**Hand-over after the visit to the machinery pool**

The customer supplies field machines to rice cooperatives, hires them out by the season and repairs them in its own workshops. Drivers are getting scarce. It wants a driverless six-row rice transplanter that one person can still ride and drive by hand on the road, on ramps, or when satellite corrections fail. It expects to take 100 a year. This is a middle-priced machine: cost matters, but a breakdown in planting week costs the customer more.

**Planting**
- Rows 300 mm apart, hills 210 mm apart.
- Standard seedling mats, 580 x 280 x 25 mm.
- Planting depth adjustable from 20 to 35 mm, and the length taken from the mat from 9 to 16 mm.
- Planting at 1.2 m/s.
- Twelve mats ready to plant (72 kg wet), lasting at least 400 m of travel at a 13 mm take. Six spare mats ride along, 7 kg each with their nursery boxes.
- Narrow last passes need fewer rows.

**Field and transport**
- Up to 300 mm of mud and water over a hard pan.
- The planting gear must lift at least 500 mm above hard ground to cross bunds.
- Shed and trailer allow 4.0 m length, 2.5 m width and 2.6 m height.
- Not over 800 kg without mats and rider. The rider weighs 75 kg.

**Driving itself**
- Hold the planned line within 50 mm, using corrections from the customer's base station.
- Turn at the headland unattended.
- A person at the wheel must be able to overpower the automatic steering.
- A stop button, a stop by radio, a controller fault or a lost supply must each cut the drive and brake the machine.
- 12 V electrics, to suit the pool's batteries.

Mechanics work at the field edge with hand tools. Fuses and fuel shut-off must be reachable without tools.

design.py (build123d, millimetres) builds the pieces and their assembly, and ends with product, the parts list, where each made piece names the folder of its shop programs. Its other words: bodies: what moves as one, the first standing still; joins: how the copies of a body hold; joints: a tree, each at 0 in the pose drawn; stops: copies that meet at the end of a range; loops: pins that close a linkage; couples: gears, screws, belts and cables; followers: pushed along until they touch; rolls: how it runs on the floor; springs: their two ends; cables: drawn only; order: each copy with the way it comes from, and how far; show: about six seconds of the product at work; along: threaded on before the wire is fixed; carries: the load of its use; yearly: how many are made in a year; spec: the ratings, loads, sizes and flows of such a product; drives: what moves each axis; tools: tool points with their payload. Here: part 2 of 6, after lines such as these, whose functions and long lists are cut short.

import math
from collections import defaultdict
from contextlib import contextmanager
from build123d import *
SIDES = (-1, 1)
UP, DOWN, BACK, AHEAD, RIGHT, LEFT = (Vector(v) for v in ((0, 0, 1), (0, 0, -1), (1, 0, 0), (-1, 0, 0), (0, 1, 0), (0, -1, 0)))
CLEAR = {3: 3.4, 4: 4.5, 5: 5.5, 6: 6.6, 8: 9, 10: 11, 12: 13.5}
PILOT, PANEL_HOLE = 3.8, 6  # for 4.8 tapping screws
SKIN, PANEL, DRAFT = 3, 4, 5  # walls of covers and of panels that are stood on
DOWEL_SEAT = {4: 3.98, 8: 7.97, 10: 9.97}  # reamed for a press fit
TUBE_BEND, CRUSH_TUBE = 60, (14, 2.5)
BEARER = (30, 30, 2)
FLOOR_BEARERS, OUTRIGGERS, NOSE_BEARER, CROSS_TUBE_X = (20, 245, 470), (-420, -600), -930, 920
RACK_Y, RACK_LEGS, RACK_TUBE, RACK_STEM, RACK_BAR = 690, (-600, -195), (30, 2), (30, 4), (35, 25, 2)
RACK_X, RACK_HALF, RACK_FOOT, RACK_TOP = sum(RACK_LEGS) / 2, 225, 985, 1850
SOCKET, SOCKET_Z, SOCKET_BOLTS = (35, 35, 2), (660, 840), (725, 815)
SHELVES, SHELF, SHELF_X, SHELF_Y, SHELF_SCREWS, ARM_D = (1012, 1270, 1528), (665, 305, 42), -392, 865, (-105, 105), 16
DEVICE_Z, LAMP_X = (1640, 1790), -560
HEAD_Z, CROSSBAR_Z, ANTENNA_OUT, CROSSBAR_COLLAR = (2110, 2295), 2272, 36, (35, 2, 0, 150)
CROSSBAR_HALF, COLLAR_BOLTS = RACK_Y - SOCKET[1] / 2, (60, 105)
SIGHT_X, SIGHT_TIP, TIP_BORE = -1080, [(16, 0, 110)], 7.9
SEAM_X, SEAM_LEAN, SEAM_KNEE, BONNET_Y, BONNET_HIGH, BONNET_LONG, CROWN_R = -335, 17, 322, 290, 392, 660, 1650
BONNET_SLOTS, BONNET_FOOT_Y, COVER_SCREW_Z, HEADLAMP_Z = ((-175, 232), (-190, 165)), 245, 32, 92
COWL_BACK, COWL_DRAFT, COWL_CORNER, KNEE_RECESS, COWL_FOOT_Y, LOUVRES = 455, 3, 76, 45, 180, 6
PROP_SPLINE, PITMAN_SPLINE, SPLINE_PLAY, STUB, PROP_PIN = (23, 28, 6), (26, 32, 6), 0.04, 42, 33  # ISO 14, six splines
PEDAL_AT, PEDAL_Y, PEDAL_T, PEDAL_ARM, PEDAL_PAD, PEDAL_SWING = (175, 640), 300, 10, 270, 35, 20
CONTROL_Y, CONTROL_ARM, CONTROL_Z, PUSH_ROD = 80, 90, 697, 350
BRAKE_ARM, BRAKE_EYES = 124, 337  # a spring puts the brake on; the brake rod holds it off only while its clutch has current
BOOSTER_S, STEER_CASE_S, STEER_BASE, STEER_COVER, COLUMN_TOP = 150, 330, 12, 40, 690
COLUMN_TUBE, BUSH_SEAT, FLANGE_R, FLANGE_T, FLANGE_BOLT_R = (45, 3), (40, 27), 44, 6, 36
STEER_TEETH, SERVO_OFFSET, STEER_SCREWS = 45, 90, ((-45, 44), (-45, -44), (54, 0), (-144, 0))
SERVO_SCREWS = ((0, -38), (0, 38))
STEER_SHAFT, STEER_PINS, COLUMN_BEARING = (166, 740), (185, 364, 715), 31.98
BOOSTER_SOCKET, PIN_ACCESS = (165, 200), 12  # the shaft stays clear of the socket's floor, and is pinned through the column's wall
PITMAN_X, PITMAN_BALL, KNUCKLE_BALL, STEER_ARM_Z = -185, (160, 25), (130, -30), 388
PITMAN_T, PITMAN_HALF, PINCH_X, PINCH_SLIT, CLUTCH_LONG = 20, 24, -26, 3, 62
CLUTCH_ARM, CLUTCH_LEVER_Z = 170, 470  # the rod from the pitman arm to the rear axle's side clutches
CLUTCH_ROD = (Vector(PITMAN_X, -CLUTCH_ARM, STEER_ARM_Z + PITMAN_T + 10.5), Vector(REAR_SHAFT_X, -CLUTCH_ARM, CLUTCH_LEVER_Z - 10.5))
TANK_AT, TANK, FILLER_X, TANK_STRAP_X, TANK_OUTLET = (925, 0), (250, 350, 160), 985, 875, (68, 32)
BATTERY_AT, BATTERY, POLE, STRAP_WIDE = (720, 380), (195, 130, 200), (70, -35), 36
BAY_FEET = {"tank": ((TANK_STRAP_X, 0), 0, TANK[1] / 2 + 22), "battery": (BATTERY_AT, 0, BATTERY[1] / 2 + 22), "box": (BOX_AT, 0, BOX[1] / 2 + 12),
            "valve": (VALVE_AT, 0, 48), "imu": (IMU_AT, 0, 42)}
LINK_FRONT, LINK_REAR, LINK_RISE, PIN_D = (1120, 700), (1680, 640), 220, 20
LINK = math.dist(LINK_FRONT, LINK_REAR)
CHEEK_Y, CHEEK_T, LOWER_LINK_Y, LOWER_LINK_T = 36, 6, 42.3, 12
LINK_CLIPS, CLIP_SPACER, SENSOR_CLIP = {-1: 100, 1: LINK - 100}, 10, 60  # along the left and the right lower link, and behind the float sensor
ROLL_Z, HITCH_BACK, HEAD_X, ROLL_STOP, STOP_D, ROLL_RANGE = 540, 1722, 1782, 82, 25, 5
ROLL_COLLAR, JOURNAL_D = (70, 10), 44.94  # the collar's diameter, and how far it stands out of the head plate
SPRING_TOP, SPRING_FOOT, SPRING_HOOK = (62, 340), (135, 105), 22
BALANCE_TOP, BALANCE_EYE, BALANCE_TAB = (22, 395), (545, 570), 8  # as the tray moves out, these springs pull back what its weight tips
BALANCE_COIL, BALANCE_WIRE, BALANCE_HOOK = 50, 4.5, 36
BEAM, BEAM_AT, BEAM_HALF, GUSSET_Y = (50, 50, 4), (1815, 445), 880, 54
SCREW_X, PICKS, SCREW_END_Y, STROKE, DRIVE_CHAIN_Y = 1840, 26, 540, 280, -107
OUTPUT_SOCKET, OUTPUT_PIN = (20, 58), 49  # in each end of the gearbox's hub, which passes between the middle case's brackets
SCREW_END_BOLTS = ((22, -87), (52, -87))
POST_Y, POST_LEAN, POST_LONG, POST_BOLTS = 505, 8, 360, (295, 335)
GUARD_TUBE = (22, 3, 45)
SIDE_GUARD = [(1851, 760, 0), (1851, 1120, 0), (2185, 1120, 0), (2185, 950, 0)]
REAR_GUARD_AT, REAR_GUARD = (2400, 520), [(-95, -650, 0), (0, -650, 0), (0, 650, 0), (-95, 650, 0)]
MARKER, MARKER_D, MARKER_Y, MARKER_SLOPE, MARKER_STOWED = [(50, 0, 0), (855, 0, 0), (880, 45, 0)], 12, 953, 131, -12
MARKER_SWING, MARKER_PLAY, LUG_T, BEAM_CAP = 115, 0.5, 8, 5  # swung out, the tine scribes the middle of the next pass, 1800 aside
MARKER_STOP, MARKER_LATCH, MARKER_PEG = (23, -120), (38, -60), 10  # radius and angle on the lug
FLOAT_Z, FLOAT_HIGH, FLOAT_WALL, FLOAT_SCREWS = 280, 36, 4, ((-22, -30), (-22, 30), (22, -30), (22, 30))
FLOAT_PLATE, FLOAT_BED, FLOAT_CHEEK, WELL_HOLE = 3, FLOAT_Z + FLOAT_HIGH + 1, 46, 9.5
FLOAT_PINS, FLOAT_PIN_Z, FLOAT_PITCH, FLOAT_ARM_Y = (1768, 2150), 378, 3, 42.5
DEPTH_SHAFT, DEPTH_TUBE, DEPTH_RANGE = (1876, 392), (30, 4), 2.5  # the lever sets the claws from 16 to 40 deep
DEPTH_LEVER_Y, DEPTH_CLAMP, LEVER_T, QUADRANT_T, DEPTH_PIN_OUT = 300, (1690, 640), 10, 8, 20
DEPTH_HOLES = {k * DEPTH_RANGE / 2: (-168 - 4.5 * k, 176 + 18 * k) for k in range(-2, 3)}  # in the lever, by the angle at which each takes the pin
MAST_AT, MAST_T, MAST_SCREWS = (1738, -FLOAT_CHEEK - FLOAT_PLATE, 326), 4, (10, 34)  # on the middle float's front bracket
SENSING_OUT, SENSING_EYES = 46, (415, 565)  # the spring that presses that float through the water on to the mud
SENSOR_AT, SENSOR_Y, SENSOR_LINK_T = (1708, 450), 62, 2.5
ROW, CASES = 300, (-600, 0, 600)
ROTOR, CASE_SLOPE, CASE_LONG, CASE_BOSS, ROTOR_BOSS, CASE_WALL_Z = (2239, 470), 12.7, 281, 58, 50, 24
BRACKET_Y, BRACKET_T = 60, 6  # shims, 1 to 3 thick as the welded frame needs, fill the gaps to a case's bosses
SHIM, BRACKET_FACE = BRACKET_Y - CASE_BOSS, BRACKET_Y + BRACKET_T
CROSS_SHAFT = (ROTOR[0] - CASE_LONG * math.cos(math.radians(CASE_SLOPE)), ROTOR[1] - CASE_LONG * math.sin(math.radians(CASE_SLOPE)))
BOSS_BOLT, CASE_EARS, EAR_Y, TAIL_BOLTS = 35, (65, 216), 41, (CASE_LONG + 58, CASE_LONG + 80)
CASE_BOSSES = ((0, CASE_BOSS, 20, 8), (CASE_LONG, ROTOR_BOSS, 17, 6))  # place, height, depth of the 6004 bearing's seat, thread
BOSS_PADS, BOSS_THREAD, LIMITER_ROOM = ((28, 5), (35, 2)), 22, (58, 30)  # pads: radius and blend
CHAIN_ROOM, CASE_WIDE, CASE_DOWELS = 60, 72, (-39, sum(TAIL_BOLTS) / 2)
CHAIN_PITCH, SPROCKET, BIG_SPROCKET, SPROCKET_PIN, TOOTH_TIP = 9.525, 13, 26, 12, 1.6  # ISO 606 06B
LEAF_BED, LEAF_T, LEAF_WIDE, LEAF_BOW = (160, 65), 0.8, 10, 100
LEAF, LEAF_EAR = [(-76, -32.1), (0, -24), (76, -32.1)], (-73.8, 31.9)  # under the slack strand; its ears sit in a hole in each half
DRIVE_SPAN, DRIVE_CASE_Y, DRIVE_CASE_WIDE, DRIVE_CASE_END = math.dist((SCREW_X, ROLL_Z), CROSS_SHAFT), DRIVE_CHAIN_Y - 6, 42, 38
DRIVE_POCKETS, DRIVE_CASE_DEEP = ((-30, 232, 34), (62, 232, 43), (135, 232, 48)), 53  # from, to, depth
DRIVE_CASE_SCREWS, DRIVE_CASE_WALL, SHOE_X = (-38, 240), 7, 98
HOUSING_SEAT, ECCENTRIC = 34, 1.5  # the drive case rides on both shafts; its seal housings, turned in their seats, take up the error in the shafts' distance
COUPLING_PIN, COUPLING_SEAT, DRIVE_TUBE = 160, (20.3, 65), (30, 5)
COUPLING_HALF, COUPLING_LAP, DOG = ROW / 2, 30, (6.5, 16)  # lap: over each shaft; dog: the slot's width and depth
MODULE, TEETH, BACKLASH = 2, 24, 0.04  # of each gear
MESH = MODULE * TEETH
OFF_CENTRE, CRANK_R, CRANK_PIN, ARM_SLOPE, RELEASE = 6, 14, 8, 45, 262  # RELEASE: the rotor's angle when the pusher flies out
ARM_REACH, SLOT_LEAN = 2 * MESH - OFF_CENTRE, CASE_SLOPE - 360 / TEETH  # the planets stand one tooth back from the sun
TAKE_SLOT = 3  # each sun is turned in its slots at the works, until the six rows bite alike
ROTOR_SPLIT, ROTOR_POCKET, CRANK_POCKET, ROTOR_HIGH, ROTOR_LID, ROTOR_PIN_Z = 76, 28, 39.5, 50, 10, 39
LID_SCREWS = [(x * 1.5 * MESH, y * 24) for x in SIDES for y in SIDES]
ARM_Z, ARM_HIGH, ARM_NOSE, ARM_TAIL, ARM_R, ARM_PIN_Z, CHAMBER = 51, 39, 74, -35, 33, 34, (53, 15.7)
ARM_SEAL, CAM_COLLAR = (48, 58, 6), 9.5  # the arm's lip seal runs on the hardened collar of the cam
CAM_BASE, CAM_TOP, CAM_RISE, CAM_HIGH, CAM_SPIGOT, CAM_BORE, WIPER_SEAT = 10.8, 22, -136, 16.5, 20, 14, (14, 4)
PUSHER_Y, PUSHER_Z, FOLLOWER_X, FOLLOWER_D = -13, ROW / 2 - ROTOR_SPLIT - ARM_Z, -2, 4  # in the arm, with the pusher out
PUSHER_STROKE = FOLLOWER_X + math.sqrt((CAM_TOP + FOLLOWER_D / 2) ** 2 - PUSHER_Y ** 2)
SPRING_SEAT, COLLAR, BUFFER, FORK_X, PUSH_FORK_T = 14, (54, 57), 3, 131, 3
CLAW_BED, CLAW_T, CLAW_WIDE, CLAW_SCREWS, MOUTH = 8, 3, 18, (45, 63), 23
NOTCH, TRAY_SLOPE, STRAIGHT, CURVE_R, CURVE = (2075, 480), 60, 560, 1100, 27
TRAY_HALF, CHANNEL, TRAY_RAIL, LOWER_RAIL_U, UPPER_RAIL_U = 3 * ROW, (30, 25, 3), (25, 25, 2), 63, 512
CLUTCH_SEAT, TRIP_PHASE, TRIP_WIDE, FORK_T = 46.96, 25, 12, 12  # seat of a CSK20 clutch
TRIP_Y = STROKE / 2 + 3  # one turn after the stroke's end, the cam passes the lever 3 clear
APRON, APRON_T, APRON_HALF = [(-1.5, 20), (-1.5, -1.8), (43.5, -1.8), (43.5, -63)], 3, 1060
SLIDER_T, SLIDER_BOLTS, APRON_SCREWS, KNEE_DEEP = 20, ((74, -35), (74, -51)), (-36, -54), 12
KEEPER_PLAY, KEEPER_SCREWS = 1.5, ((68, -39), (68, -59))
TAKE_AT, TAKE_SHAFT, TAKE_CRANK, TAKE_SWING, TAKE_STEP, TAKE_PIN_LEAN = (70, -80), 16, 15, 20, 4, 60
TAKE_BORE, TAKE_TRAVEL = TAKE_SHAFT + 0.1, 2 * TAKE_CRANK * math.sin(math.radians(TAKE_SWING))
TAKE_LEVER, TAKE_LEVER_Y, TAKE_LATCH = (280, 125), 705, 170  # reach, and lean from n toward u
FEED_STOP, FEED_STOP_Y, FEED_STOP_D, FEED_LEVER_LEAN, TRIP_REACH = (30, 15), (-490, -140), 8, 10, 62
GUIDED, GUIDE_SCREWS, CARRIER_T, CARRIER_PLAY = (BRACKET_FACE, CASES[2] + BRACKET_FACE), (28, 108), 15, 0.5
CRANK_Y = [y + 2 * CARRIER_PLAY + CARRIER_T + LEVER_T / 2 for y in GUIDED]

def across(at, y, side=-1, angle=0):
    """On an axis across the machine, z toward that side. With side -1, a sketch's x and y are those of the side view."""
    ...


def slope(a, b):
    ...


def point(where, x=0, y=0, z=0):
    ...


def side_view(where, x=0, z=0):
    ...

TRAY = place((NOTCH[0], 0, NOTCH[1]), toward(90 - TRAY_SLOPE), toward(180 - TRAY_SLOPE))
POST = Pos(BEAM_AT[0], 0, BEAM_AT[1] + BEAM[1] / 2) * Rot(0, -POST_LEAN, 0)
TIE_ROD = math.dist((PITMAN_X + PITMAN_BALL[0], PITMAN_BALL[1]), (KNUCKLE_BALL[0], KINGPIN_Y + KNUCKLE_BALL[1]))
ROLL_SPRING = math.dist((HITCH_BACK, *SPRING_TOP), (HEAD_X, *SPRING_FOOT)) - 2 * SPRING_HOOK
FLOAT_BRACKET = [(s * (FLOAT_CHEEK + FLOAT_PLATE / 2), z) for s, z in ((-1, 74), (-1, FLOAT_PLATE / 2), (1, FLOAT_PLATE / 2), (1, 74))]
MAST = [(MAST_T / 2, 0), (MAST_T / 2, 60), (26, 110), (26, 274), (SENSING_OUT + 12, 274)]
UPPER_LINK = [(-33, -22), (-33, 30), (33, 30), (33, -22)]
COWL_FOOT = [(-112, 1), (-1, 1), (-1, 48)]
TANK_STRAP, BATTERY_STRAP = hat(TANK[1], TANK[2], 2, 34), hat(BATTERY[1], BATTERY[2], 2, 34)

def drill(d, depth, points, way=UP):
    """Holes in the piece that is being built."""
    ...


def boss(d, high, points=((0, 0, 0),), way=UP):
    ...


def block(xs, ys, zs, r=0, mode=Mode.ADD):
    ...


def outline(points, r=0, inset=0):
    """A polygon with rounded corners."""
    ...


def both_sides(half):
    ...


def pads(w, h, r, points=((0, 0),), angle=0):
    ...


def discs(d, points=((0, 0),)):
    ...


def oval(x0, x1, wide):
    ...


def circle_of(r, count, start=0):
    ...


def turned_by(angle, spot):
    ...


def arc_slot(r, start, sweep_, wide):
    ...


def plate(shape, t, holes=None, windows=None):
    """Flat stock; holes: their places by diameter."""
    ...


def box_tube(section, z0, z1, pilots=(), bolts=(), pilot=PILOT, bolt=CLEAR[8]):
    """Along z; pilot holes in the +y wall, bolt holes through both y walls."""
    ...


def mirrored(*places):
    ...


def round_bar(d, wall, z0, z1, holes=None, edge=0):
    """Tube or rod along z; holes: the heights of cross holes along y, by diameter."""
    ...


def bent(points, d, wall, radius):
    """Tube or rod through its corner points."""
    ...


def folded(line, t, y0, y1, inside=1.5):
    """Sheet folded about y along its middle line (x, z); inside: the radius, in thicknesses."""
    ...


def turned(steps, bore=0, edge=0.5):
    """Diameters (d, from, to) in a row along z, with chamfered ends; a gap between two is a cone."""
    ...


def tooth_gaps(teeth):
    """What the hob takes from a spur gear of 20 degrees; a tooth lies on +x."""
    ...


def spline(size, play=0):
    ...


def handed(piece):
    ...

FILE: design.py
def make_cowl_foot():
    with BuildPart() as part:
        add(folded(COWL_FOOT, 2, -12, 12))
        drill(PANEL_HOLE, 2, [(FLOOR_BEARERS[0] - SEAM_X - COWL_BACK + SKIN, 0)])
        drill(PILOT, 2, [(0, 0, COVER_SCREW_Z)], AHEAD)
    return part.part


def tank_form(inset=0):
    with BuildPart() as form:
        block(mirrored(TANK[0] / 2 - inset), mirrored(TANK[1] / 2 - inset), (inset, TANK[2] - inset), 25 - inset)
        boss(50 - 2 * inset, 160 - inset, [(FILLER_X - TANK_AT[0], 0, TANK[2] - 10)])
        for x in mirrored(33.6):  # beads that keep the strap
            at = Vector(TANK_STRAP_X - TANK_AT[0] + x, 0, TANK[2] - 6)
            with BuildSketch(Plane(at)):
                SlotCenterToCenter(240, 2 * (16 - inset), rotation=90)
                split(bisect_by=Plane.YZ)
            revolve(axis=Axis(at, RIGHT))
        top = max(form.faces(), key=lambda f: len(f.inner_wires()))
        fillet([e for wire in top.inner_wires() for e in wire.edges()], 1 + inset)
    return form.part


def make_fuel_tank():
    with BuildPart() as part:
        add(tank_form())
        add(tank_form(PANEL), mode=Mode.SUBTRACT)
        drill(38, 6, [(FILLER_X - TANK_AT[0], 0, TANK[2] + 150)], DOWN)
        drill(13, 6, [(-TANK[0] / 2, *TANK_OUTLET)], BACK)
    return part.part


def strap(line, unit):
    with BuildPart() as part:
        add(folded(line, 2, *mirrored(STRAP_WIDE / 2)))
        drill(PANEL_HOLE, 2, [(x, 0) for x in mirrored(BAY_FEET[unit][2])])
    return part.part


def make_tank_strap():
    return strap(TANK_STRAP, "tank")


def make_battery_strap():
    return strap(BATTERY_STRAP, "battery")


# ---------------------------------------------------------------- Racks and antenna bar

def leg_holes(foot, *bolts):
    """For the shelves' arms and the devices, from the height of the tube's origin."""
    return {ARM_D + 0.2: [z - ARM_D / 2 - foot for z in SHELVES], CLEAR[8]: [z - foot for z in (*DEVICE_Z, *bolts)]}


def make_rack_stem():
    """The rack's rear leg: one tube from the socket, through the foot bar, to the top."""
    return round_bar(*RACK_STEM, 30, RACK_TOP - SOCKET_Z[0], leg_holes(SOCKET_Z[0], *SOCKET_BOLTS))


def make_rack_bar():
    return box_tube(RACK_BAR, -RACK_HALF, RACK_HALF)


def make_rack_foot_bar():
    """The stem is welded to both its walls."""
    with BuildPart() as part:
        add(make_rack_bar())
        for d, x in ((CRUSH_TUBE[0] + 0.1, LAMP_X), (RACK_STEM[0] + 0.25, RACK_LEGS[1])):
            drill(d, RACK_BAR[1], [(0, RACK_BAR[1] / 2, x - RACK_X)], LEFT)
    return part.part


def make_lamp_sleeve():
    return round_bar(*CRUSH_TUBE, *mirrored(RACK_BAR[1] / 2))


def make_rack_leg():
    return round_bar(*RACK_TUBE, 0, RACK_TOP - RACK_FOOT, leg_holes(RACK_FOOT))


def make_shelf_arm():
    with BuildPart() as part:
        add(round_bar(ARM_D, 2, -20, 305))
        drill(PILOT, 4, [(0, ARM_D / 2, SHELF_Y - RACK_Y + y) for y in SHELF_SCREWS], LEFT)
    return part.part


def shelf_form(inset=0):
    """Bottom up, as it is formed."""
    with BuildPart() as form:
        extrude(Pos(0, 0, -SHELF[2] - 12) * pads(SHELF[0] - 2 * inset, SHELF[1] - 2 * inset, 24 - inset), SHELF[2] + 12 - inset, taper=DRAFT)
        fillet(form.edges().group_by(Axis.Z)[-1], 9 - inset)
        for y in (-65, 0, 65):  # stiffening beads
            with BuildSketch(Plane((0, y, 9))):
                SlotCenterToCenter(SHELF[0] - 110, 2 * (14 + inset))
                split(bisect_by=Plane.XZ)
            revolve(axis=Axis((0, y, 9), BACK), mode=Mode.SUBTRACT)
    return form.part


def shelf_reliefs():
    """Where the rim is cut down, which leaves a lug at each corner."""
    return [pads(SHELF[0] - 110, 22, 7, [(0, y) for y in mirrored(SHELF[1] / 2 - 3)]), pads(22, SHELF[1] - 120, 7, [(x, 0) for x in mirrored(SHELF[0] / 2 - 3)])]


def make_shelf():
    with BuildPart() as part:
        add(shelf_form())
        add(shelf_form(SKIN), mode=Mode.SUBTRACT)
        split(bisect_by=Plane.XY.offset(-SHELF[2]))
        for relief in shelf_reliefs():
            extrude(Pos(0, 0, -SHELF[2]) * relief, SHELF[2] / 2, mode=Mode.SUBTRACT)
        drill(PANEL_HOLE, SKIN, [(x - SHELF_X, y) for x in RACK_LEGS for y in SHELF_SCREWS], DOWN)
    return part.part


def make_antenna_post():
    foot = RACK_TOP + RACK_BAR[1]
    return round_bar(*RACK_TUBE, 0, HEAD_Z[1] - 30 - foot, {CLEAR[8]: [HEAD_Z[0] + 25 - foot]})


def make_antenna_sleeve():
    return box_tube(SOCKET, 0, HEAD_Z[1] - HEAD_Z[0], bolts=[25])


def make_antenna_plate():
    return plate(pads(56, 92, 12, [(0, 22)]), PANEL, {16.5: [(0, ANTENNA_OUT)]})  # for a 5/8-11 UNC bolt


def make_crossbar():
    return round_bar(*RACK_TUBE, *mirrored(CROSSBAR_HALF - 2), {CLEAR[8]: mirrored(*[CROSSBAR_HALF - z for z in COLLAR_BOLTS])})


def make_crossbar_collar():
    return round_bar(*CROSSBAR_COLLAR, {CLEAR[8]: COLLAR_BOLTS})


# ---------------------------------------------------------------- Steering and control drives

def make_column_flange():
    return plate(discs(2 * FLANGE_R), FLANGE_T, {36: [(0, 0)], CLEAR[6]: circle_of(FLANGE_BOLT_R, 3)})


def make_lower_column():
    return round_bar(*COLUMN_TUBE, BOOSTER_S + FLANGE_T, STEER_CASE_S - FLANGE_T, {PIN_ACCESS: STEER_PINS[:1]})


def make_upper_column():
    with BuildPart() as part:
        add(round_bar(*COLUMN_TUBE, STEER_CASE_S + STEER_BASE + STEER_COVER + FLANGE_T, COLUMN_TOP))
        drill(*BUSH_SEAT, [(0, 0, COLUMN_TOP)], DOWN)
    return part.part


COLUMN_BUSH = ([(BUSH_SEAT[0] + 0.09, -25, 0), (45, 0, 4)], 20.3)  # 0.2 of play is left once it is pressed in; the wheel's hub keeps it in


def make_column_bush():
    return turned(*COLUMN_BUSH)


def make_steering_shaft():
    return round_bar(20, 0, *STEER_SHAFT, {6: STEER_PINS}, 1)


def steering_outline():
    return oval(-SERVO_OFFSET, 0, 120)


def make_steering_base():
    with BuildPart() as part:
        extrude(steering_outline(), STEER_BASE)
        drill(28, STEER_BASE, [(0, 0)])
        drill(COLUMN_BEARING, 7, [(0, 0, STEER_BASE)], DOWN)  # N7 seat of a 6804 bearing
        drill(40, STEER_BASE, [(-SERVO_OFFSET, 0)])  # the servo's pilot
        drill(6, STEER_BASE, circle_of(FLANGE_BOLT_R, 3) + [(-SERVO_OFFSET, y) for _, y in SERVO_SCREWS])
        drill(5, STEER_BASE, STEER_SCREWS)
    return part.part


def steering_pocket():
    return discs(98, [(0, 0), (-SERVO_OFFSET, 0)])

def make_steering_cover():
    with BuildPart() as part:
        extrude(steering_outline(), STEER_COVER)
        extrude(steering_pocket(), STEER_COVER - 10, mode=Mode.SUBTRACT)
        drill(22, STEER_COVER, [(0, 0)])
        drill(6, STEER_COVER, circle_of(FLANGE_BOLT_R, 3))
        drill(CLEAR[5], STEER_COVER, STEER_SCREWS)
    return part.part


STEERING_GEAR = ([(MODULE * (STEER_TEETH + 2), 0, 14), (36, 14, 28)], 20)


def make_steering_gear():
    with BuildPart() as part:
        add(turned(*STEERING_GEAR))
        extrude(tooth_gaps(STEER_TEETH), 14, mode=Mode.SUBTRACT)
        drill(6, 36, [(0, 18, 21)], LEFT)
    return part.part


def make_pitman_arm():
    """A bolt across its slit draws the spline tight; the ear works the side clutches."""
    (x, y), tail = PITMAN_BALL, PINCH_X - 16
    shape = outline([(tail, PITMAN_HALF), (0, PITMAN_HALF), (x + 20, y + 22), (x + 20, -y - 22), (26, -PITMAN_HALF), (14, -CLUTCH_ARM - 16), (-14, -CLUTCH_ARM - 16),
                     (-8, -PITMAN_HALF), (tail, -PITMAN_HALF)], 6)
    with BuildPart() as part:
        add(plate(shape, PITMAN_T, {12: [(x, -y), (x, y), (0, -CLUTCH_ARM)]}, spline(PITMAN_SPLINE)))
        block((tail, 0), mirrored(PINCH_SLIT / 2), (0, PITMAN_T), mode=Mode.SUBTRACT)
        drill(CLEAR[10], PITMAN_HALF, [(PINCH_X, 0, PITMAN_T / 2)], RIGHT)
        drill(10, PITMAN_HALF, [(PINCH_X, 0, PITMAN_T / 2)], LEFT)
    return part.part


def make_clutch_rod():
    return round_bar(12, 0, 31, (CLUTCH_ROD[1] - CLUTCH_ROD[0]).length - 31)


def make_pedal_arm():
    rise = 12 * math.tan(math.radians(PEDAL_PAD))
    return plate(outline([(-24, -24), (24, -24), (12, PEDAL_ARM - rise), (-12, PEDAL_ARM + rise)], 2), PEDAL_T, windows=spline(PROP_SPLINE))


def make_pedal_pad():
    return plate(pads(60, 90, 10), 5, windows=pads(7, 24, 3, [(x, y) for x in (-17, 0, 17) for y in mirrored(24)]))


def make_tie_rod():
    return round_bar(12, 0, 31, TIE_ROD - 31)


def control_square():
    return pads(12.2, 12.2, 0.5)


def make_control_lever():
    return plate(oval(0, CONTROL_ARM, 28), 6, {6: [(CONTROL_ARM, 0)]}, control_square())


def make_brake_lever():
    shape = outline(both_sides([(-17, 17), (20, 17), (BRAKE_ARM + 10, 9)]), 6)
    return plate(shape, 6, {6: [(CONTROL_ARM, 0)], 7: [(BRAKE_ARM, 0)]}, control_square())


def make_brake_spring():
    return ring(17.6, 24, BRAKE_EYES - 2 * SPRING_HOOK)


# ---------------------------------------------------------------- Lift linkage

def make_lower_link():
    return plate(oval(0, LINK, 46), LOWER_LINK_T, {24: [(0, 0), (LINK, 0)], 5: [(x, 0) for x in LINK_CLIPS.values()]})


def make_link_tie():
    return round_bar(30, 4, *mirrored(LOWER_LINK_Y))


def make_upper_link():
    with BuildPart() as part:
        add(folded(UPPER_LINK, 4, -22, LINK + 22))
        drill(PIN_D + 0.1, 80, [(-40, y, 0) for y in (0, LINK)], BACK)
    return part.part


def link_pin(half):
    """With a DIN 471 groove."""
    return [(28, -half - 5, -half), (PIN_D - 0.05, -half, half), (19, half, half + 1.3), (PIN_D - 0.05, half + 1.3, half + 5)]


LOWER_PIN, UPPER_PIN = link_pin(LOWER_LINK_Y + LOWER_LINK_T + 0.2), link_pin(CHEEK_Y + CHEEK_T + 0.1)


def make_lower_pin():
    return turned(LOWER_PIN, edge=1)


def make_upper_pin():
    return turned(UPPER_PIN, edge=1)


def make_hitch_cheek():
    back, foot = HITCH_BACK - LINK_REAR[0], ROLL_Z - 40 - LINK_REAR[1]
    shape = outline([(-28, -22), (back - 12, foot), (back, foot), (back, LINK_RISE + 30), (-28, LINK_RISE + 30)], 4)
    return plate(shape, CHEEK_T, {PIN_D + 0.3: [(0, 0), (0, LINK_RISE)]})


def make_hitch_plate():
    (y, z), mast = SPRING_TOP, BALANCE_TOP[0] + 12
    half = [(50, -48), (50, z - 12), (y + 12, z - 12), (y + 12, z + 12), (mast + 12, z + 12), (mast, BALANCE_TOP[1] + 12)]
    eyes = [(s * a, b) for a, b in (SPRING_TOP, BALANCE_TOP) for s in SIDES]
    stop = STOP_D + 4 * ROLL_STOP * math.sin(math.radians(ROLL_RANGE / 2))
    return plate(outline(half + [(-a, b) for a, b in half[::-1]], 6), 8, {60.3: [(0, 0)], round(stop, 1): [(0, ROLL_STOP)], 8: eyes})


ROLL_SLEEVE = ([(60, 0, 63 - ROLL_COLLAR[1])], 50)
# With a DIN 471 groove. The collar takes a 6 mm fillet weld in front of the head plate, and behind it a bevel weld that is ground flush.
ROLL_JOURNAL = ([(JOURNAL_D, -74, -68.3), (42.5, -68.3, -66.4), (JOURNAL_D, -66.4, -ROLL_COLLAR[1] - 3), (49, -ROLL_COLLAR[1], -ROLL_COLLAR[1]),
                 (ROLL_COLLAR[0], -ROLL_COLLAR[1], 3), (ROLL_COLLAR[0] - 8, 7, 8)], 24)


def make_roll_sleeve():
    return turned(*ROLL_SLEEVE)


def make_roll_journal():
    return turned(*ROLL_JOURNAL)


def make_roll_spring():
    return ring(17, 27, ROLL_SPRING)


def balance_eyes(side):
    u, y = BALANCE_EYE
    return Vector(HITCH_BACK + 4, side * BALANCE_TOP[0], ROLL_Z + BALANCE_TOP[1]), point(TRAY, u, -side * y, -CHANNEL[0] - BALANCE_TAB / 2)


def make_balance_spring():
    return ring(BALANCE_COIL - 2 * BALANCE_WIRE, BALANCE_COIL, math.dist(*balance_eyes(1)) - 2 * BALANCE_HOOK)


# ---------------------------------------------------------------- Planter frame

def make_planter_beam():
    return box_tube(BEAM, -BEAM_HALF, BEAM_HALF)


def make_head_plate():
    y, z = SPRING_FOOT
    half = [(58, BEAM_AT[1] - 20 - ROLL_Z), (58, z - 55), (y + 12, z - 16), (y + 12, z + 10)]
    holes = {ROLL_COLLAR[0] + 0.2: [(0, 0)], STOP_D + 0.2: [(0, ROLL_STOP)], 8: [(-y, z), (y, z)], CLEAR[8]: circle_of(54, 4, 45)}
    return plate(outline(half + [(-a, b) for a, b in half[::-1]], 6), 8, holes)


def make_head_gusset():
    return plate(outline([(0, 0), (44, 0), (44, 16), (10, 140), (0, 140)], 1), 6)


def make_roll_stop():
    return round_bar(STOP_D, 0, HITCH_BACK - HEAD_X - 2, 8, edge=0.5)


def on_case(x):
    return side_view(Pos(CROSS_SHAFT[0], 0, CROSS_SHAFT[1]) * Rot(0, -CASE_SLOPE, 0), x)


def make_case_bracket():  # the six are welded on with a bar through the take shaft's holes
    (x, z), back, guides = CROSS_SHAFT, BEAM_AT[0] + BEAM[0] / 2, [side_view(TRAY, u, TAKE_AT[1]) for u in GUIDE_SCREWS]
    head = [side_view(TRAY, u, TAKE_AT[1] + 14) for u in (GUIDE_SCREWS[0] - 12, GUIDE_SCREWS[1] + 16)]
    corners = [(back, BEAM_AT[1] - 22), (back + 6, z - 28), (x - 45, z - 28), (x + 45, z - 22), (x + 52, z + 22), *head, (back, BEAM_AT[1] + 22)]
    holes = {CLEAR[8]: [on_case(d) for d in mirrored(BOSS_BOLT)] + [(SCREW_X + a, ROLL_Z + b) for a, b in SCREW_END_BOLTS],
             8: guides, TAKE_SHAFT + 0.5: [side_view(TRAY, *TAKE_AT)]}
    slot = Sketch() + [Pos(a - x, b - z) * Rot(0, 0, -90) * oval(0, 40, DEPTH_TUBE[0] + 0.4) for a, b in (CROSS_SHAFT, DEPTH_SHAFT)]  # both shafts come in from below
    return plate(outline([(a - x, b - z) for a, b in corners], 3), BRACKET_T, {d: [(a - x, b - z) for a, b in spots] for d, spots in holes.items()}, slot)


def make_case_shim():
    return plate(boss_pad(*BOSS_PADS[0]), SHIM, {CLEAR[8]: [(x, 0) for x in mirrored(BOSS_BOLT)]}, Rot(0, 0, -90) * oval(0, 40, 24))


def make_screw_bracket():
    shape = outline([(8, -102), (68, -102), (68, -70), (24, 24), (-24, 24), (-24, -20), (8, -60)], 8)
    return plate(shape, 12, {24: [(0, 0)], 8: SCREW_END_BOLTS})


def make_tray_post():
    with BuildPart() as part:
        add(box_tube(BEARER, -10, POST_LONG, bolts=POST_BOLTS, bolt=CRUSH_TUBE[0] + 0.1))
        split(bisect_by=Plane.XY.rotated((0, POST_LEAN, 0)))
    return part.part


def make_post_sleeve():
    return round_bar(*CRUSH_TUBE, *mirrored(BEARER[1] / 2))


def make_lower_slider():
    a, b = (LOWER_RAIL_U + s * (CHANNEL[0] / 2 - CHANNEL[2] - 0.3) for s in SIDES)
    shape = outline([(46, -60), (86, -60), (86, -CHANNEL[1]), (b, -CHANNEL[1]), (b, -15), (a, -15), (a, -CHANNEL[1]), (46, -CHANNEL[1])])
    return plate(shape, SLIDER_T, {CLEAR[6]: SLIDER_BOLTS})


def make_tray_keeper():
    """Its toe runs under the apron's edge, and holds the foot of a full tray down on its sliders."""
    flange, edge = APRON[-1]
    back, toe = flange + APRON_T / 2 + 2, edge - KEEPER_PLAY
    shape = outline([(34, -80), (66, -80), (82, -68), (82, -30), (back, -30), (back, toe), (34, toe)], 1.5)
    return plate(shape, SLIDER_T, {PANEL_HOLE: KEEPER_SCREWS})


def make_apron_carrier():
    """It slides on two shoulder screws, astride the take shaft."""
    (u, n), face, (low, high) = TAKE_AT, APRON[2][0] + APRON_T / 2, GUIDE_SCREWS
    shape = outline([(low - 18, n - 13), (high + 18, n - 13), (high + 18, n + 13), (90, n + 22), (84, -27), (face, -27), (face, n + 13), (low - 18, n + 13)], 2)
    windows = pads(TAKE_SHAFT + TAKE_TRAVEL + 2, 36, 8, [(u, n - 9)]) + pads(8.2, 2 * TAKE_CRANK + 11, 2, [TAKE_AT])
    windows += [Pos(x, n) * oval(*mirrored(TAKE_TRAVEL / 2 - 0.25), 10.6) for x in GUIDE_SCREWS]
    with BuildPart() as part:
        add(plate(shape, CARRIER_T, {6: SLIDER_BOLTS}, windows))
        drill(6, 14, [(APRON[2][0] + APRON_T / 2, n, CARRIER_T / 2) for n in APRON_SCREWS], BACK)
    return part.part


def make_apron_knee():  # it backs the apron's bed and lip
    (lip, top), (_, bed), (flange, _), (_, heel) = ((u - APRON_T / 2, n - APRON_T / 2) for u, n in APRON)
    shape = outline([(flange, heel), (flange, bed - 5), (flange - 5, bed), (lip, bed), (lip, top), (lip - 6, top), (lip - 9, bed - 9),
                     (flange - KNEE_DEEP, -26), (flange - KNEE_DEEP, heel)], 2)
    with BuildPart() as part:
        extrude(shape, CARRIER_T)
        drill(CLEAR[6], KNEE_DEEP, [(flange, n, CARRIER_T / 2) for n in APRON_SCREWS], AHEAD)
    return part.part


def take_hubs():
    return sorted([*mirrored(*CRANK_Y), *FEED_STOP_Y, TAKE_LEVER_Y])


def make_take_shaft():
    return round_bar(TAKE_SHAFT, 0, take_hubs()[0] - 9, take_hubs()[-1] + 9, {4: take_hubs()})


def take_arm(reach, lean, wide, eye, at=None, bore=TAKE_BORE):
    """An arm on the take shaft, drawn in u and n; eye: the hole at its end, or in a boss on the way."""
    spot, pin = turned_by(-lean, (0, at or reach)), Vector(turned_by(-TAKE_PIN_LEAN, (0, 1)))
    with BuildSketch() as shape:
        Circle(13)
        add(Rot(0, 0, 90 - lean) * oval(0, reach, wide))
        if at:
            add(discs(26, [spot]))
    with BuildPart() as part:
        add(plate(shape.sketch, LEVER_T, {bore: [(0, 0)], eye: [spot]}))
        drill(4, 30, [UP * LEVER_T / 2 - pin * 15], pin)
    return part.part


def make_take_crank():
    return take_arm(TAKE_CRANK, 0, 16, DOWEL_SEAT[8])


def make_feed_stop_arm():  # its bore has play for the welding jig
    return take_arm(*FEED_STOP, 14, FEED_STOP_D + 0.2, bore=TAKE_SHAFT + 0.3)


def make_feed_stop():
    return round_bar(FEED_STOP_D, 0, FEED_STOP_Y[0] - LEVER_T / 2, FEED_STOP_Y[1] + LEVER_T / 2)


def make_take_lever():
    return take_arm(*TAKE_LEVER, 20, 12, TAKE_LATCH)


def make_take_quadrant():  # a hole for each millimetre of bite
    x, z = side_view(TRAY, *TAKE_AT)
    middle, foot = BEAM_AT[0] - x, BEAM_AT[1] + BEAM[1] / 2 - z
    shape = outline([(middle - 23, foot), (middle + 23, foot), (middle + 23, 50), (-98, 118), (-124, 140), (-170, 88), (-187, 20)], 3)
    return plate(shape, QUADRANT_T, {6.2: [turned_by(90 - TRAY_SLOPE + TAKE_LEVER[1] + a, (TAKE_LATCH, 0)) for a in range(-TAKE_SWING, TAKE_SWING + 1, TAKE_STEP)]})


def make_upper_slider():
    low, high = CHANNEL[2] - CHANNEL[0] + 0.2, -CHANNEL[2] - 0.2
    shape = outline([(380, -145), (455, -115), (479, -70), (479, low), (502, low), (502, high), (455, high), (448, -58), (368, -105)], 1.5)
    return plate(shape, SLIDER_T, {CLEAR[8]: [side_view(TRAY.inverse() * POST, 0, z) for z in POST_BOLTS]})


def make_planter_guard():
    return bent(SIDE_GUARD, *GUARD_TUBE)


def make_rear_guard():
    return bent(REAR_GUARD, *GUARD_TUBE)


def make_guard_stay():
    holes = [(x - REAR_GUARD_AT[0], z - REAR_GUARD_AT[1]) for x, z in map(on_case, TAIL_BOLTS)]
    x, z = holes[0]
    return plate(outline([(x - 8, z - 15), (-40, z - 6), (-2, -16), (-2, 16), (-30, 14), (x - 12, z + 13)], 2), 5, {CLEAR[6]: holes, GUARD_TUBE[0] + 0.1: [(0, 0)]})


def make_row_marker():
    return bent(MARKER, MARKER_D, 0, 2 * MARKER_D)


def make_beam_cap():
    return plate(pads(*BEAM[:2], 1.5 * BEAM[2]), BEAM_CAP)


def make_marker_lug():
    root = BEAM_HALF + BEAM_CAP - MARKER_Y
    shape = outline([(-24, root), (26, root), (34, -26), (14, 18), (-14, 18), (-24, -14)], 3)
    return plate(shape, LUG_T, {8: [(0, 0)], DOWEL_SEAT[MARKER_PEG]: circle_of(MARKER_STOP[0], 1, MARKER_STOP[1]), 12: circle_of(MARKER_LATCH[0], 1, MARKER_LATCH[1])})


def make_marker_pivot():  # the ends of its slot are the stops, and a plunger latches it stowed
    with BuildSketch() as shape:
        Circle(MARKER_LATCH[0] + 9)
        add(outline(both_sides([(0, 22), (100, 13)]), 3))
    windows = arc_slot(MARKER_STOP[0], MARKER_STOP[1] - MARKER_STOWED - 0.5, 1 - MARKER_SWING, MARKER_PEG + 0.5) + pads(100, MARKER_D + 0.2, 0.5, [(MARKER[0][0] + 49.5, 0)])
    return plate(shape.sketch, MARKER_D, {10.1: [(0, 0)], 6.2: circle_of(MARKER_LATCH[0], 1, MARKER_LATCH[1] - MARKER_STOWED)}, windows)


def make_float_bracket():
    with BuildPart() as part:
        add(folded(FLOAT_BRACKET, FLOAT_PLATE, -42, 42))
        drill(10.1, 120, [(-60, 0, FLOAT_PIN_Z - FLOAT_BED)], BACK)
        drill(CLEAR[5], FLOAT_PLATE, FLOAT_SCREWS)
        drill(CLEAR[6], FLOAT_PLATE, [(MAST_AT[1], FLOAT_PINS[0] - MAST_AT[0], MAST_AT[2] + z - FLOAT_BED) for z in MAST_SCREWS], BACK)
    return part.part


def make_sensing_mast():
    with BuildPart() as part:
        add(folded(MAST, MAST_T, -12, 12))
        drill(CLEAR[6], MAST_T, [(0, 0, z) for z in MAST_SCREWS], BACK)
        drill(CLEAR[6], MAST_T, [(SENSING_OUT, 0, MAST[-1][1] - MAST_T / 2)])
    return part.part


def make_sensing_tab():
    back, middle = BEAM_AT[0] - BEAM[0] / 2 - MAST_AT[0], BEAM_AT[1] - SENSING_EYES[0]
    return plate(outline([(-8, -8), (10, -8), (back, middle - 20), (back, middle + 18), (14, 7), (-8, 7)], 3), 5, {6: [(0, 0)]})


def make_sensing_spring():
    return ring(14.4, 18, SENSING_EYES[1] - SENSING_EYES[0] - 2 * SPRING_HOOK)


def from_depth_shaft(x, z):
    return x - DEPTH_SHAFT[0], z - DEPTH_SHAFT[1]


def make_depth_shaft():
    return round_bar(*DEPTH_TUBE, *mirrored(CASES[2] + BRACKET_FACE + 10))


def make_depth_bearing():
    holes = [from_depth_shaft(SCREW_X + x, ROLL_Z + z) for x, z in SCREW_END_BOLTS]
    return plate(pads(56, 102, 12, [(0, 24)]), 6, {DEPTH_TUBE[0] + 0.3: [(0, 0)], CLEAR[8]: holes})


def make_float_arm():
    x, z = from_depth_shaft(FLOAT_PINS[1], FLOAT_PIN_Z)
    shape = outline([(-24, 22), (-24, -22), (30, -52), (150, -50), (x + 14, z - 13), (x + 14, z + 15), (150, -20), (44, -19), (18, 22)], 8)
    return plate(shape, 6, {DEPTH_TUBE[0] + 0.2: [(0, 0)], 10.2: [(x, z)]})


def make_depth_lever():
    x, z = from_depth_shaft(*DEPTH_CLAMP)
    shape = outline([(28, 22), (-100, 18), (x + 14, z), (x - 22, z + 120), (x - 46, z + 114), (x - 17, z), (-144, -30), (28, -34)], 10)
    return plate(shape, LEVER_T, {DEPTH_TUBE[0] + 0.2: [(0, 0)], 10: [(x, z)], 8.2: list(DEPTH_HOLES.values())})


def make_depth_quadrant():
    (x, z), (front, top) = from_depth_shaft(*DEPTH_CLAMP), from_depth_shaft(BEAM_AT[0] - BEAM[0] / 2, BEAM_AT[1] + BEAM[1] / 2)
    shape = outline([(front, top - 46), (front, top), (front + 48, top), (x + 26, z + 44), (x - 44, z - 8), (-180, 110), (front - 12, top - 46)], 3)
    slot = arc_slot(math.hypot(x, z), slope((0, 0), (x, z)) - DEPTH_RANGE, 2 * DEPTH_RANGE, 10.4)
    return plate(shape, QUADRANT_T, {8.2: [turned_by(*setting) for setting in DEPTH_HOLES.items()]}, slot)


def make_float_guide():
    """The float's front pin rides in its slot, whose ends are the stops."""
    front, top = BEAM_AT[0] - BEAM[0] / 2 - FLOAT_PINS[0], BEAM_AT[1] - BEAM[1] / 2 - FLOAT_PIN_Z
    swing = (FLOAT_PINS[1] - FLOAT_PINS[0]) * math.sin(math.radians(FLOAT_PITCH))
    shape = outline([(-20, -swing - 14), (20, -swing - 14), (20, 10), (front + 46, top), (front + 2, top), (-20, swing + 14)], 3)
    return plate(shape, 6, windows=pads(16, 2 * swing + 10.1, 5, [(0, 0)]))


def make_sensor_tab():
    back, top = BEAM_AT[0] - BEAM[0] / 2 - SENSOR_AT[0], BEAM_AT[1] + BEAM[1] / 2 - SENSOR_AT[1]
    return plate(outline([(-40, -20), (back, -26), (back, top - 4), (-40, 20)], 3), 6, {5: [(x, 0) for x in (*mirrored(28), SENSOR_CLIP)]}, Rot(0, 0, 90) * oval(0, 30, 14))


def make_sensor_link():
    long = SENSOR_AT[1] - FLOAT_PIN_Z
    return plate(oval(0, long, 18), SENSOR_LINK_T, {10.1: [(0, 0)], 8.1: [(long, 0)]})


def float_form(inset=0):
    """A ski with a wide, upturned nose; the tail runs between two rows."""
    with BuildPart() as form:
        with BuildSketch(Plane.XZ):
            with Locations((-90, 180)):
                Circle(180 - inset)
                Circle(180 - FLOAT_HIGH + inset, mode=Mode.SUBTRACT)
                Rectangle(300, 300, align=Align.MAX, mode=Mode.INTERSECT)
            with Locations((-90, inset)):
                Rectangle(700, FLOAT_HIGH - 2 * inset, align=Align.MIN)
        extrude(amount=250, both=True)
        extrude(outline(both_sides([(-182, 205), (60, 205), (130, 62), (510, 62)]), 45, inset), 150, mode=Mode.INTERSECT)
        walls = [f for f in form.faces() if abs(f.normal_at().Z) < 0.01]
        seams = [e for f in walls for e in f.edges()]
        fillet([e for e in seams if sum(e.is_same(other) for other in seams) == 1], 12 - inset)
    return form.part


def make_float():
    with BuildPart() as part:
        add(float_form())
        add(float_form(FLOAT_WALL), mode=Mode.SUBTRACT)
        drill(WELL_HOLE, FLOAT_WALL, [(pin - BEAM_AT[0] + x, y, FLOAT_HIGH) for pin in FLOAT_PINS for y, x in FLOAT_SCREWS], DOWN)
    return part.part


# ---------------------------------------------------------------- Chain cases, rotary cases and arms

def make_cross_shaft():
    return round_bar(20, 0, *mirrored(ROW - COUPLING_HALF + COUPLING_LAP), {6: [SPROCKET_PIN, DRIVE_CHAIN_Y - SPROCKET_PIN, *mirrored(COUPLING_PIN)]}, 1)


def dog_slot():
    return oval(-COUPLING_HALF - 6, DOG[1] - DOG[0] / 2 - COUPLING_HALF, DOG[0])


def make_coupling_tube():
    """The row clutch of an outer unit. Its slot takes a pin of the middle shaft; pinned by its second hole it stands clear of that, and the two rows stop."""
    with BuildPart() as part:
        add(round_bar(*DRIVE_TUBE, *mirrored(COUPLING_HALF), {6: [ROW - COUPLING_PIN - back for back in (0, DOG[1])]}))
        for s in SIDES:
            drill(*COUPLING_SEAT, [(0, 0, s * COUPLING_HALF)], DOWN * s)
        extrude(Plane.ZX * dog_slot(), DRIVE_TUBE[0], both=True, mode=Mode.SUBTRACT)
    return part.part


def make_rotor_shaft():
    return round_bar(20, 0, *mirrored(ROTOR_SPLIT + ROTOR_HIGH - 0.5), {6: [SPROCKET_PIN, *mirrored(ROTOR_SPLIT + ROTOR_PIN_Z)]}, 1)


def make_trip_shaft():
    way = Vector(0, -1, 0).rotate(Axis.Z, TRIP_PHASE)
    with BuildPart() as part:
        add(round_bar(19.95, 0, OUTPUT_SOCKET[0], SCREW_END_Y + 16, {6: [OUTPUT_PIN, SPROCKET_PIN - DRIVE_CHAIN_Y]}, 1))
        drill(6, 20, [UP * (ROW + y) - way * 10 for y in mirrored(TRIP_Y)], way)
    return part.part


def trip_outline():
    with BuildSketch() as sketch:
        Circle(19)
        add(oval(0, TRIP_REACH, 10))
        fillet([v for v in sketch.vertices() if 0 < v.X < 19], 10)
    return sketch.sketch


def make_trip_cam():
    with BuildPart() as part:
        extrude(trip_outline(), TRIP_WIDE)
        drill(20, TRIP_WIDE, [(0, 0)])
        drill(6, 50, [(0, 25, TRIP_WIDE / 2)], LEFT)
    return part.part


def drafted(shape, high, angle=1.5):
    """Raised from z = 0, with a pattern's draft."""
    with BuildPart() as part:
        extrude(shape, high)
        draft([f for f in part.faces() if abs(f.normal_at().Z) < 0.1], Plane.XY, angle)
    return part.part


def chain_room(stock):
    with BuildPart() as part:
        add(drafted(oval(0, CASE_LONG, CHAIN_ROOM), 19 + stock, 2))
        fillet(part.edges().group_by(Axis.Z)[-1], 4)
    return part.part


def boss_pad(r, blend):
    with BuildSketch() as pad:
        Circle(r)
        SlotCenterToCenter(2 * BOSS_BOLT, 21)
        fillet([v for v in pad.vertices() if 20 < abs(v.X) < r - 1], blend)
    return pad.sketch

def chain_case_casting(stock=0):
    """Half a chain case as it is cast, with stock on the joint face and the bosses."""
    with BuildSketch() as plan:
        add(oval(0, CASE_LONG, CASE_WIDE))
        add(oval(CASE_DOWELS[0], TAIL_BOLTS[1], 26))
        add(pads(20, 2 * EAR_Y + 19, 9, [(x, 0) for x in CASE_EARS]))
        fillet([v for v in plan.vertices() if abs(abs(v.Y) - 13) < 0.01 and -35 < v.X < CASE_LONG + 35 or abs(abs(v.Y) - CASE_WIDE / 2) < 0.01 and 10 < v.X < CASE_LONG - 10], 4)
    with BuildPart() as part:
        add(drafted(plan.sketch, CASE_WALL_Z))
        for (x, high, *_), pad in zip(CASE_BOSSES, BOSS_PADS):
            add(Pos(x, 0, CASE_WALL_Z) * drafted(boss_pad(*pad), high - CASE_WALL_Z + stock))
        if stock:
            extrude(plan.sketch, -stock)
        add(Pos(0, 0, -stock) * chain_room(stock), mode=Mode.SUBTRACT)
    return part.part


def leaf_bed():
    return pads(*LEAF_BED, 3.5, [(CASE_LONG / 2, 0)])


def make_chain_case():
    with BuildPart() as part:
        add(chain_case_casting())
        for x, high, seat, thread in CASE_BOSSES:
            drill(36, high, [(x, 0)])
            drill(42, seat, [(x, 0, high)], DOWN)  # a 6004 bearing, behind a seal or the sun's spigot
            drill(thread, BOSS_THREAD, [(x + d, 0, high) for d in mirrored(BOSS_BOLT)], DOWN)
        drill(*LIMITER_ROOM, [(CASE_LONG, 0)])
        extrude(leaf_bed(), LEAF_WIDE / 2 + 0.2, mode=Mode.SUBTRACT)
        drill(CLEAR[6], CASE_WALL_Z, [(x, EAR_Y) for x in CASE_EARS] + [(x, 0) for x in TAIL_BOLTS])
        drill(6, CASE_WALL_Z, [(x, -EAR_Y) for x in CASE_EARS])
        drill(6, 9, [(x, 0) for x in CASE_DOWELS])
        drill(5, 9, [(CASE_LONG / 2 + LEAF_EAR[0], y) for y in mirrored(LEAF_EAR[1])])
    return part.part


def make_chain_tensioner():
    with BuildPart() as part:
        add(folded(LEAF, LEAF_T, *mirrored(LEAF_WIDE / 2 + 3.7), inside=LEAF_BOW))
        for s in SIDES:
            block((2 * LEAF_EAR[0] - LEAF[0][0], LEAF_BED[0]), (s * LEAF_WIDE / 2, s * LEAF_WIDE), (-LEAF_BED[1], 0), mode=Mode.SUBTRACT)
    return part.part


def drive_case_outline():
    front, back = DRIVE_CASE_SCREWS[0] - 9, DRIVE_CASE_SCREWS[1] + 9
    with BuildSketch() as sketch:
        add(outline([(front, 0), (front, DRIVE_CASE_END), (40, DRIVE_CASE_END), (72, DRIVE_CASE_DEEP), (back, DRIVE_CASE_DEEP), (back, 0)]))
        fillet(sketch.vertices().filter_by(lambda v: 0 < v.X < DRIVE_SPAN), 12)
        fillet(sketch.vertices().filter_by(lambda v: v.Y > 1 and not 0 < v.X < DRIVE_SPAN), 4)
        add(discs(HOUSING_SEAT, [(0, 0), (DRIVE_SPAN, 0)]), mode=Mode.SUBTRACT)
    return sketch.sketch


def drive_pocket(x0, x1):
    return pads(x1 - x0, DRIVE_CASE_WIDE - 2 * DRIVE_CASE_WALL, 6.5, [((x0 + x1) / 2, 0)])


def make_drive_case():
    """Half the case of the drive chain; it parts through both shafts."""
    with BuildPart() as part:
        extrude(drive_case_outline(), DRIVE_CASE_WIDE / 2, both=True)
        for x0, x1, deep in DRIVE_POCKETS:
            extrude(Plane.XZ * drive_pocket(x0, x1), deep, dir=RIGHT, mode=Mode.SUBTRACT)
        drill(CLEAR[5], DRIVE_CASE_DEEP, [(x, 0, 5) for x in DRIVE_CASE_SCREWS], RIGHT)
        drill(5, 16, [(x, 0, -5) for x in DRIVE_CASE_SCREWS], RIGHT)
        drill(8, DRIVE_CASE_DEEP, [(SHOE_X, 0, -6)], RIGHT)  # below for the shoe's screw, above for the grease plug
    return part.part


CHAIN_SHOE = [(15, 0, 8)]


def make_chain_shoe():
    with BuildPart() as part:
        add(turned(CHAIN_SHOE, edge=1))
        drill(TIP_BORE, 5, [(0, 0)])
    return part.part


def drive_case_frame(side):
    """Of the upper (-1) or the lower (1) half."""
    return across((SCREW_X, ROLL_Z), DRIVE_CASE_Y, side, slope((SCREW_X, ROLL_Z), CROSS_SHAFT)) * Pos(0, side * ECCENTRIC)


SEAL_HOUSING = [(38, -1.7, 0), (HOUSING_SEAT + 0.05, 0, DRIVE_CASE_WALL + 0.2), (42, DRIVE_CASE_WALL + 0.2, 15.3)]  # from the inside of the case's wall
HOUSING_BUSH, HOUSING_SEAL = 23, (30, 7)


def make_seal_housing():
    low, high = SEAL_HOUSING[0][1], SEAL_HOUSING[-1][2]
    with BuildPart() as part:
        add(turned(SEAL_HOUSING))
        drill(HOUSING_BUSH, high - low, [(0, -ECCENTRIC, low)])
        drill(*HOUSING_SEAL, [(0, -ECCENTRIC, high)], DOWN)
    return part.part


GEAR_D, SUN_FLANGE = MODULE * (TEETH + 2), ROTOR_BOSS - ROTOR_SPLIT
SUN_GEAR = ([(41.97, SUN_FLANGE - 4.9, SUN_FLANGE), (84, SUN_FLANGE, SUN_FLANGE + 8), (55, SUN_FLANGE + 8, 0), (GEAR_D, 4, 4), (38, 4, 15), (GEAR_D, 15, 27)], 29)
SUN_RELIEF = (59, 6)  # in the rotary case, round the 20 degree cone that leads the seal on to its track
IDLER_GEAR = ([(26, 0.2, 12), (GEAR_D, 12, 26.5), (26, 26.5, ROTOR_POCKET - 0.2)], 12)  # the crank pin passes over its teeth
PLANET_GEAR = ([(26, 0.2, 12), (GEAR_D, 12, 27), (42, 27, 33)], 12)
IDLER_PIN = [(11.96, -ROTOR_LID, ROTOR_POCKET), (12.04, ROTOR_POCKET, ROTOR_HIGH - 1)]
PLANET_STUD = [(18, -ROTOR_LID - 3, -ROTOR_LID), (12.04, -ROTOR_LID, 0), (11.96, 0, 27)]
ARM_SHAFT = [(40, CRANK_POCKET - 6.3, CRANK_POCKET - 0.2), (11.94, CRANK_POCKET - 0.2, ARM_Z + ARM_HIGH)]  # 0.04 of play is left once the cam is pressed in
PUSHER = [(7.95, FOLLOWER_X - 5, COLLAR[0]), (11.5, *COLLAR), (7.95, COLLAR[1], FORK_X), (6.04, FORK_X, FORK_X + PUSH_FORK_T)]


def take_slots():
    with BuildSketch() as sketch:
        with Locations(*[(x, 0) for x in mirrored(BOSS_BOLT)]):
            SlotCenterToCenter(TAKE_SLOT, CLEAR[6], rotation=90)
    return sketch.sketch


def make_sun_gear():
    with BuildPart() as part:
        add(turned(*SUN_GEAR))
        extrude(Pos(0, 0, 15) * tooth_gaps(TEETH), 12, mode=Mode.SUBTRACT)
        extrude(Pos(0, 0, SUN_FLANGE) * take_slots(), 8, mode=Mode.SUBTRACT)
    return part.part


def make_idler_gear():
    with BuildPart() as part:
        add(turned(*IDLER_GEAR))
        extrude(Pos(0, 0, 12) * tooth_gaps(TEETH), 16, mode=Mode.SUBTRACT)
    return part.part


CRANK_SLOT = (0, 21, CRANK_PIN + 0.04)


def make_planet_gear():
    _, low, high = PLANET_GEAR[0][2]
    with BuildPart() as part:
        add(turned(*PLANET_GEAR))
        extrude(Pos(0, 0, 12) * tooth_gaps(TEETH), low - 12, mode=Mode.SUBTRACT)
        extrude(Pos(0, 0, low) * oval(*CRANK_SLOT), high - low, mode=Mode.SUBTRACT)
    return part.part


def make_idler_pin():
    return turned(IDLER_PIN)


def make_planet_stud():
    return turned(PLANET_STUD)


def crank_pin_at(side):
    return CRANK_R * math.cos(math.radians(ARM_SLOPE - SLOT_LEAN)), side * CRANK_R * math.sin(math.radians(ARM_SLOPE - SLOT_LEAN))


def make_arm_shaft():
    """Its head is the crank, with a hole for a left and one for a right arm."""
    with BuildPart() as part:
        add(turned(ARM_SHAFT))
        drill(DOWEL_SEAT[CRANK_PIN], CRANK_POCKET, [crank_pin_at(s) for s in SIDES])
        drill(4, 12, [(0, 6, ARM_Z + ARM_PIN_Z)], LEFT)
    return part.part


def rotor_outline():
    with BuildSketch() as sketch:
        SlotCenterToCenter(4 * MESH, 64)
        Circle(41)
        fillet([v for v in sketch.vertices() if abs(v.X) < 40], 30)
    return sketch.sketch


def rotor_pocket(places=range(-2, 3)):
    return discs(GEAR_D + 3, [(k * MESH, 0) for k in places])


def make_rotary_case():
    with BuildPart() as part:
        extrude(rotor_outline(), ROTOR_HIGH)
        extrude(rotor_pocket(), ROTOR_POCKET, mode=Mode.SUBTRACT)
        extrude(rotor_pocket(mirrored(2)), CRANK_POCKET, mode=Mode.SUBTRACT)
        drill(*SUN_RELIEF, [(0, 0)])
        for d, places in ((20, [0]), (12, mirrored(MESH)), (CAM_SPIGOT, mirrored(ARM_REACH))):
            drill(d, ROTOR_HIGH, [(x, 0) for x in places])
        drill(5, 15, LID_SCREWS)
        drill(6, 90, [(0, 45, ROTOR_PIN_Z)], LEFT)
    return part.part


def make_rotary_lid():
    return plate(rotor_outline(), ROTOR_LID, {68: [(0, 0)], 12: [(x, 0) for x in mirrored(MESH, 2 * MESH)], CLEAR[5]: LID_SCREWS})


def cam_outline():
    """A short rise, a long dwell and a drop; it stands as it does when the follower falls."""
    with BuildSketch() as sketch:
        Circle(CAM_TOP)
        add(outline([(0, 0), *circle_of(2 * CAM_TOP, 1, CAM_RISE), (2 * CAM_TOP, -2 * CAM_TOP), (2 * CAM_TOP, -CAM_BASE), (0, -CAM_BASE)]), mode=Mode.SUBTRACT)
        Circle(CAM_BASE)
        for reach, r in ((CAM_TOP, 5), (CAM_BASE, 3.2)):
            fillet(sketch.vertices().sort_by_distance(circle_of(reach, 1, CAM_RISE)[0])[0], r)
    return sketch.sketch


CAM_FOOT = [(CAM_SPIGOT + 0.04, CRANK_POCKET - ROTOR_HIGH, 0), (ARM_SEAL[0], 0, CAM_COLLAR - 1.5), (ARM_SEAL[0] - 1.5, CAM_COLLAR, CAM_COLLAR)]  # spigot, track, lead-in


def make_left_cam():
    foot = CAM_FOOT[0][1]
    with BuildPart() as part:
        add(turned(CAM_FOOT, edge=0))
        extrude(cam_outline(), CAM_HIGH, dir=UP)
        drill(CAM_BORE, CAM_HIGH - foot, [(0, 0, foot)])  # seat of the arm shaft's bush
    return part.part


def make_right_cam():
    return handed(make_left_cam())


def arm_outline(side):
    keel = PUSHER_Y - 10
    with BuildSketch() as sketch:
        Circle(ARM_R)
        add(outline([(ARM_TAIL, keel * side), (ARM_NOSE, keel * side), (ARM_NOSE, CLAW_BED * side), (0, CLAW_BED * side), (ARM_TAIL + 8, 14 * side), (ARM_TAIL, 0)], 2))
        fillet([v for v in sketch.vertices() if abs(math.hypot(v.X, v.Y) - ARM_R) < 0.01], 7)
    return sketch.sketch


PUSHER_BORES = ((12, SPRING_SEAT), (11.8, COLLAR[1] + BUFFER), (8, ARM_NOSE))
FOLLOWER_SLOT = (FOLLOWER_X - PUSHER_STROKE - 0.3, FOLLOWER_X + 1.5, FOLLOWER_D + 0.1)


def make_right_arm():
    line = Vector(0, PUSHER_Y, PUSHER_Z)
    with BuildPart() as part:
        extrude(arm_outline(1), ARM_HIGH)
        drill(*CHAMBER, [(0, 0)])
        drill(*ARM_SEAL[1:], [(0, 0)])
        drill(12, ARM_HIGH, [(0, 0)])
        for d, end in PUSHER_BORES:
            drill(d, end - ARM_TAIL, [line + BACK * ARM_TAIL], BACK)
        drill(*WIPER_SEAT, [line + BACK * ARM_NOSE], AHEAD)
        extrude(Pos(0, PUSHER_Y) * oval(*FOLLOWER_SLOT), PUSHER_Z, mode=Mode.SUBTRACT)
        drill(5, 12, [(x, CLAW_BED, PUSHER_Z) for x in CLAW_SCREWS], LEFT)
        drill(4, 2 * ARM_R, [(0, ARM_R, ARM_PIN_Z)], LEFT)
    return part.part


def make_left_arm():
    return handed(make_right_arm())


def make_pusher():
    with BuildPart() as part:
        add(turned(PUSHER, edge=0.3))
        drill(DOWEL_SEAT[FOLLOWER_D], 8, [(0, 4, FOLLOWER_X)], LEFT)
    return part.part


def make_push_fork():
    """It sweeps the underside of the tines, with a tongue between them."""
    half = [(8, -6.5), (8, 6.5), (2, 6.5), (2, 13)]
    return plate(outline(half + [(-x, y) for x, y in half[::-1]], 1), PUSH_FORK_T, {6: [(0, 0)]})


def make_pusher_spring():
    return ring(9, 11.4, COLLAR[0] - SPRING_SEAT - PUSHER_STROKE)


def arm_slope(turn):
    """Below the level, at that angle of the rotor."""
    return ARM_SLOPE - math.degrees(math.asin(OFF_CENTRE / CRANK_R * math.sin(math.radians(turn - SLOT_LEAN))))


def cam_angle(k):
    """In the side view, at the front (-1) or the rear (1) of the rotor."""
    return arm_slope(RELEASE) - RELEASE + 90 - 90 * k
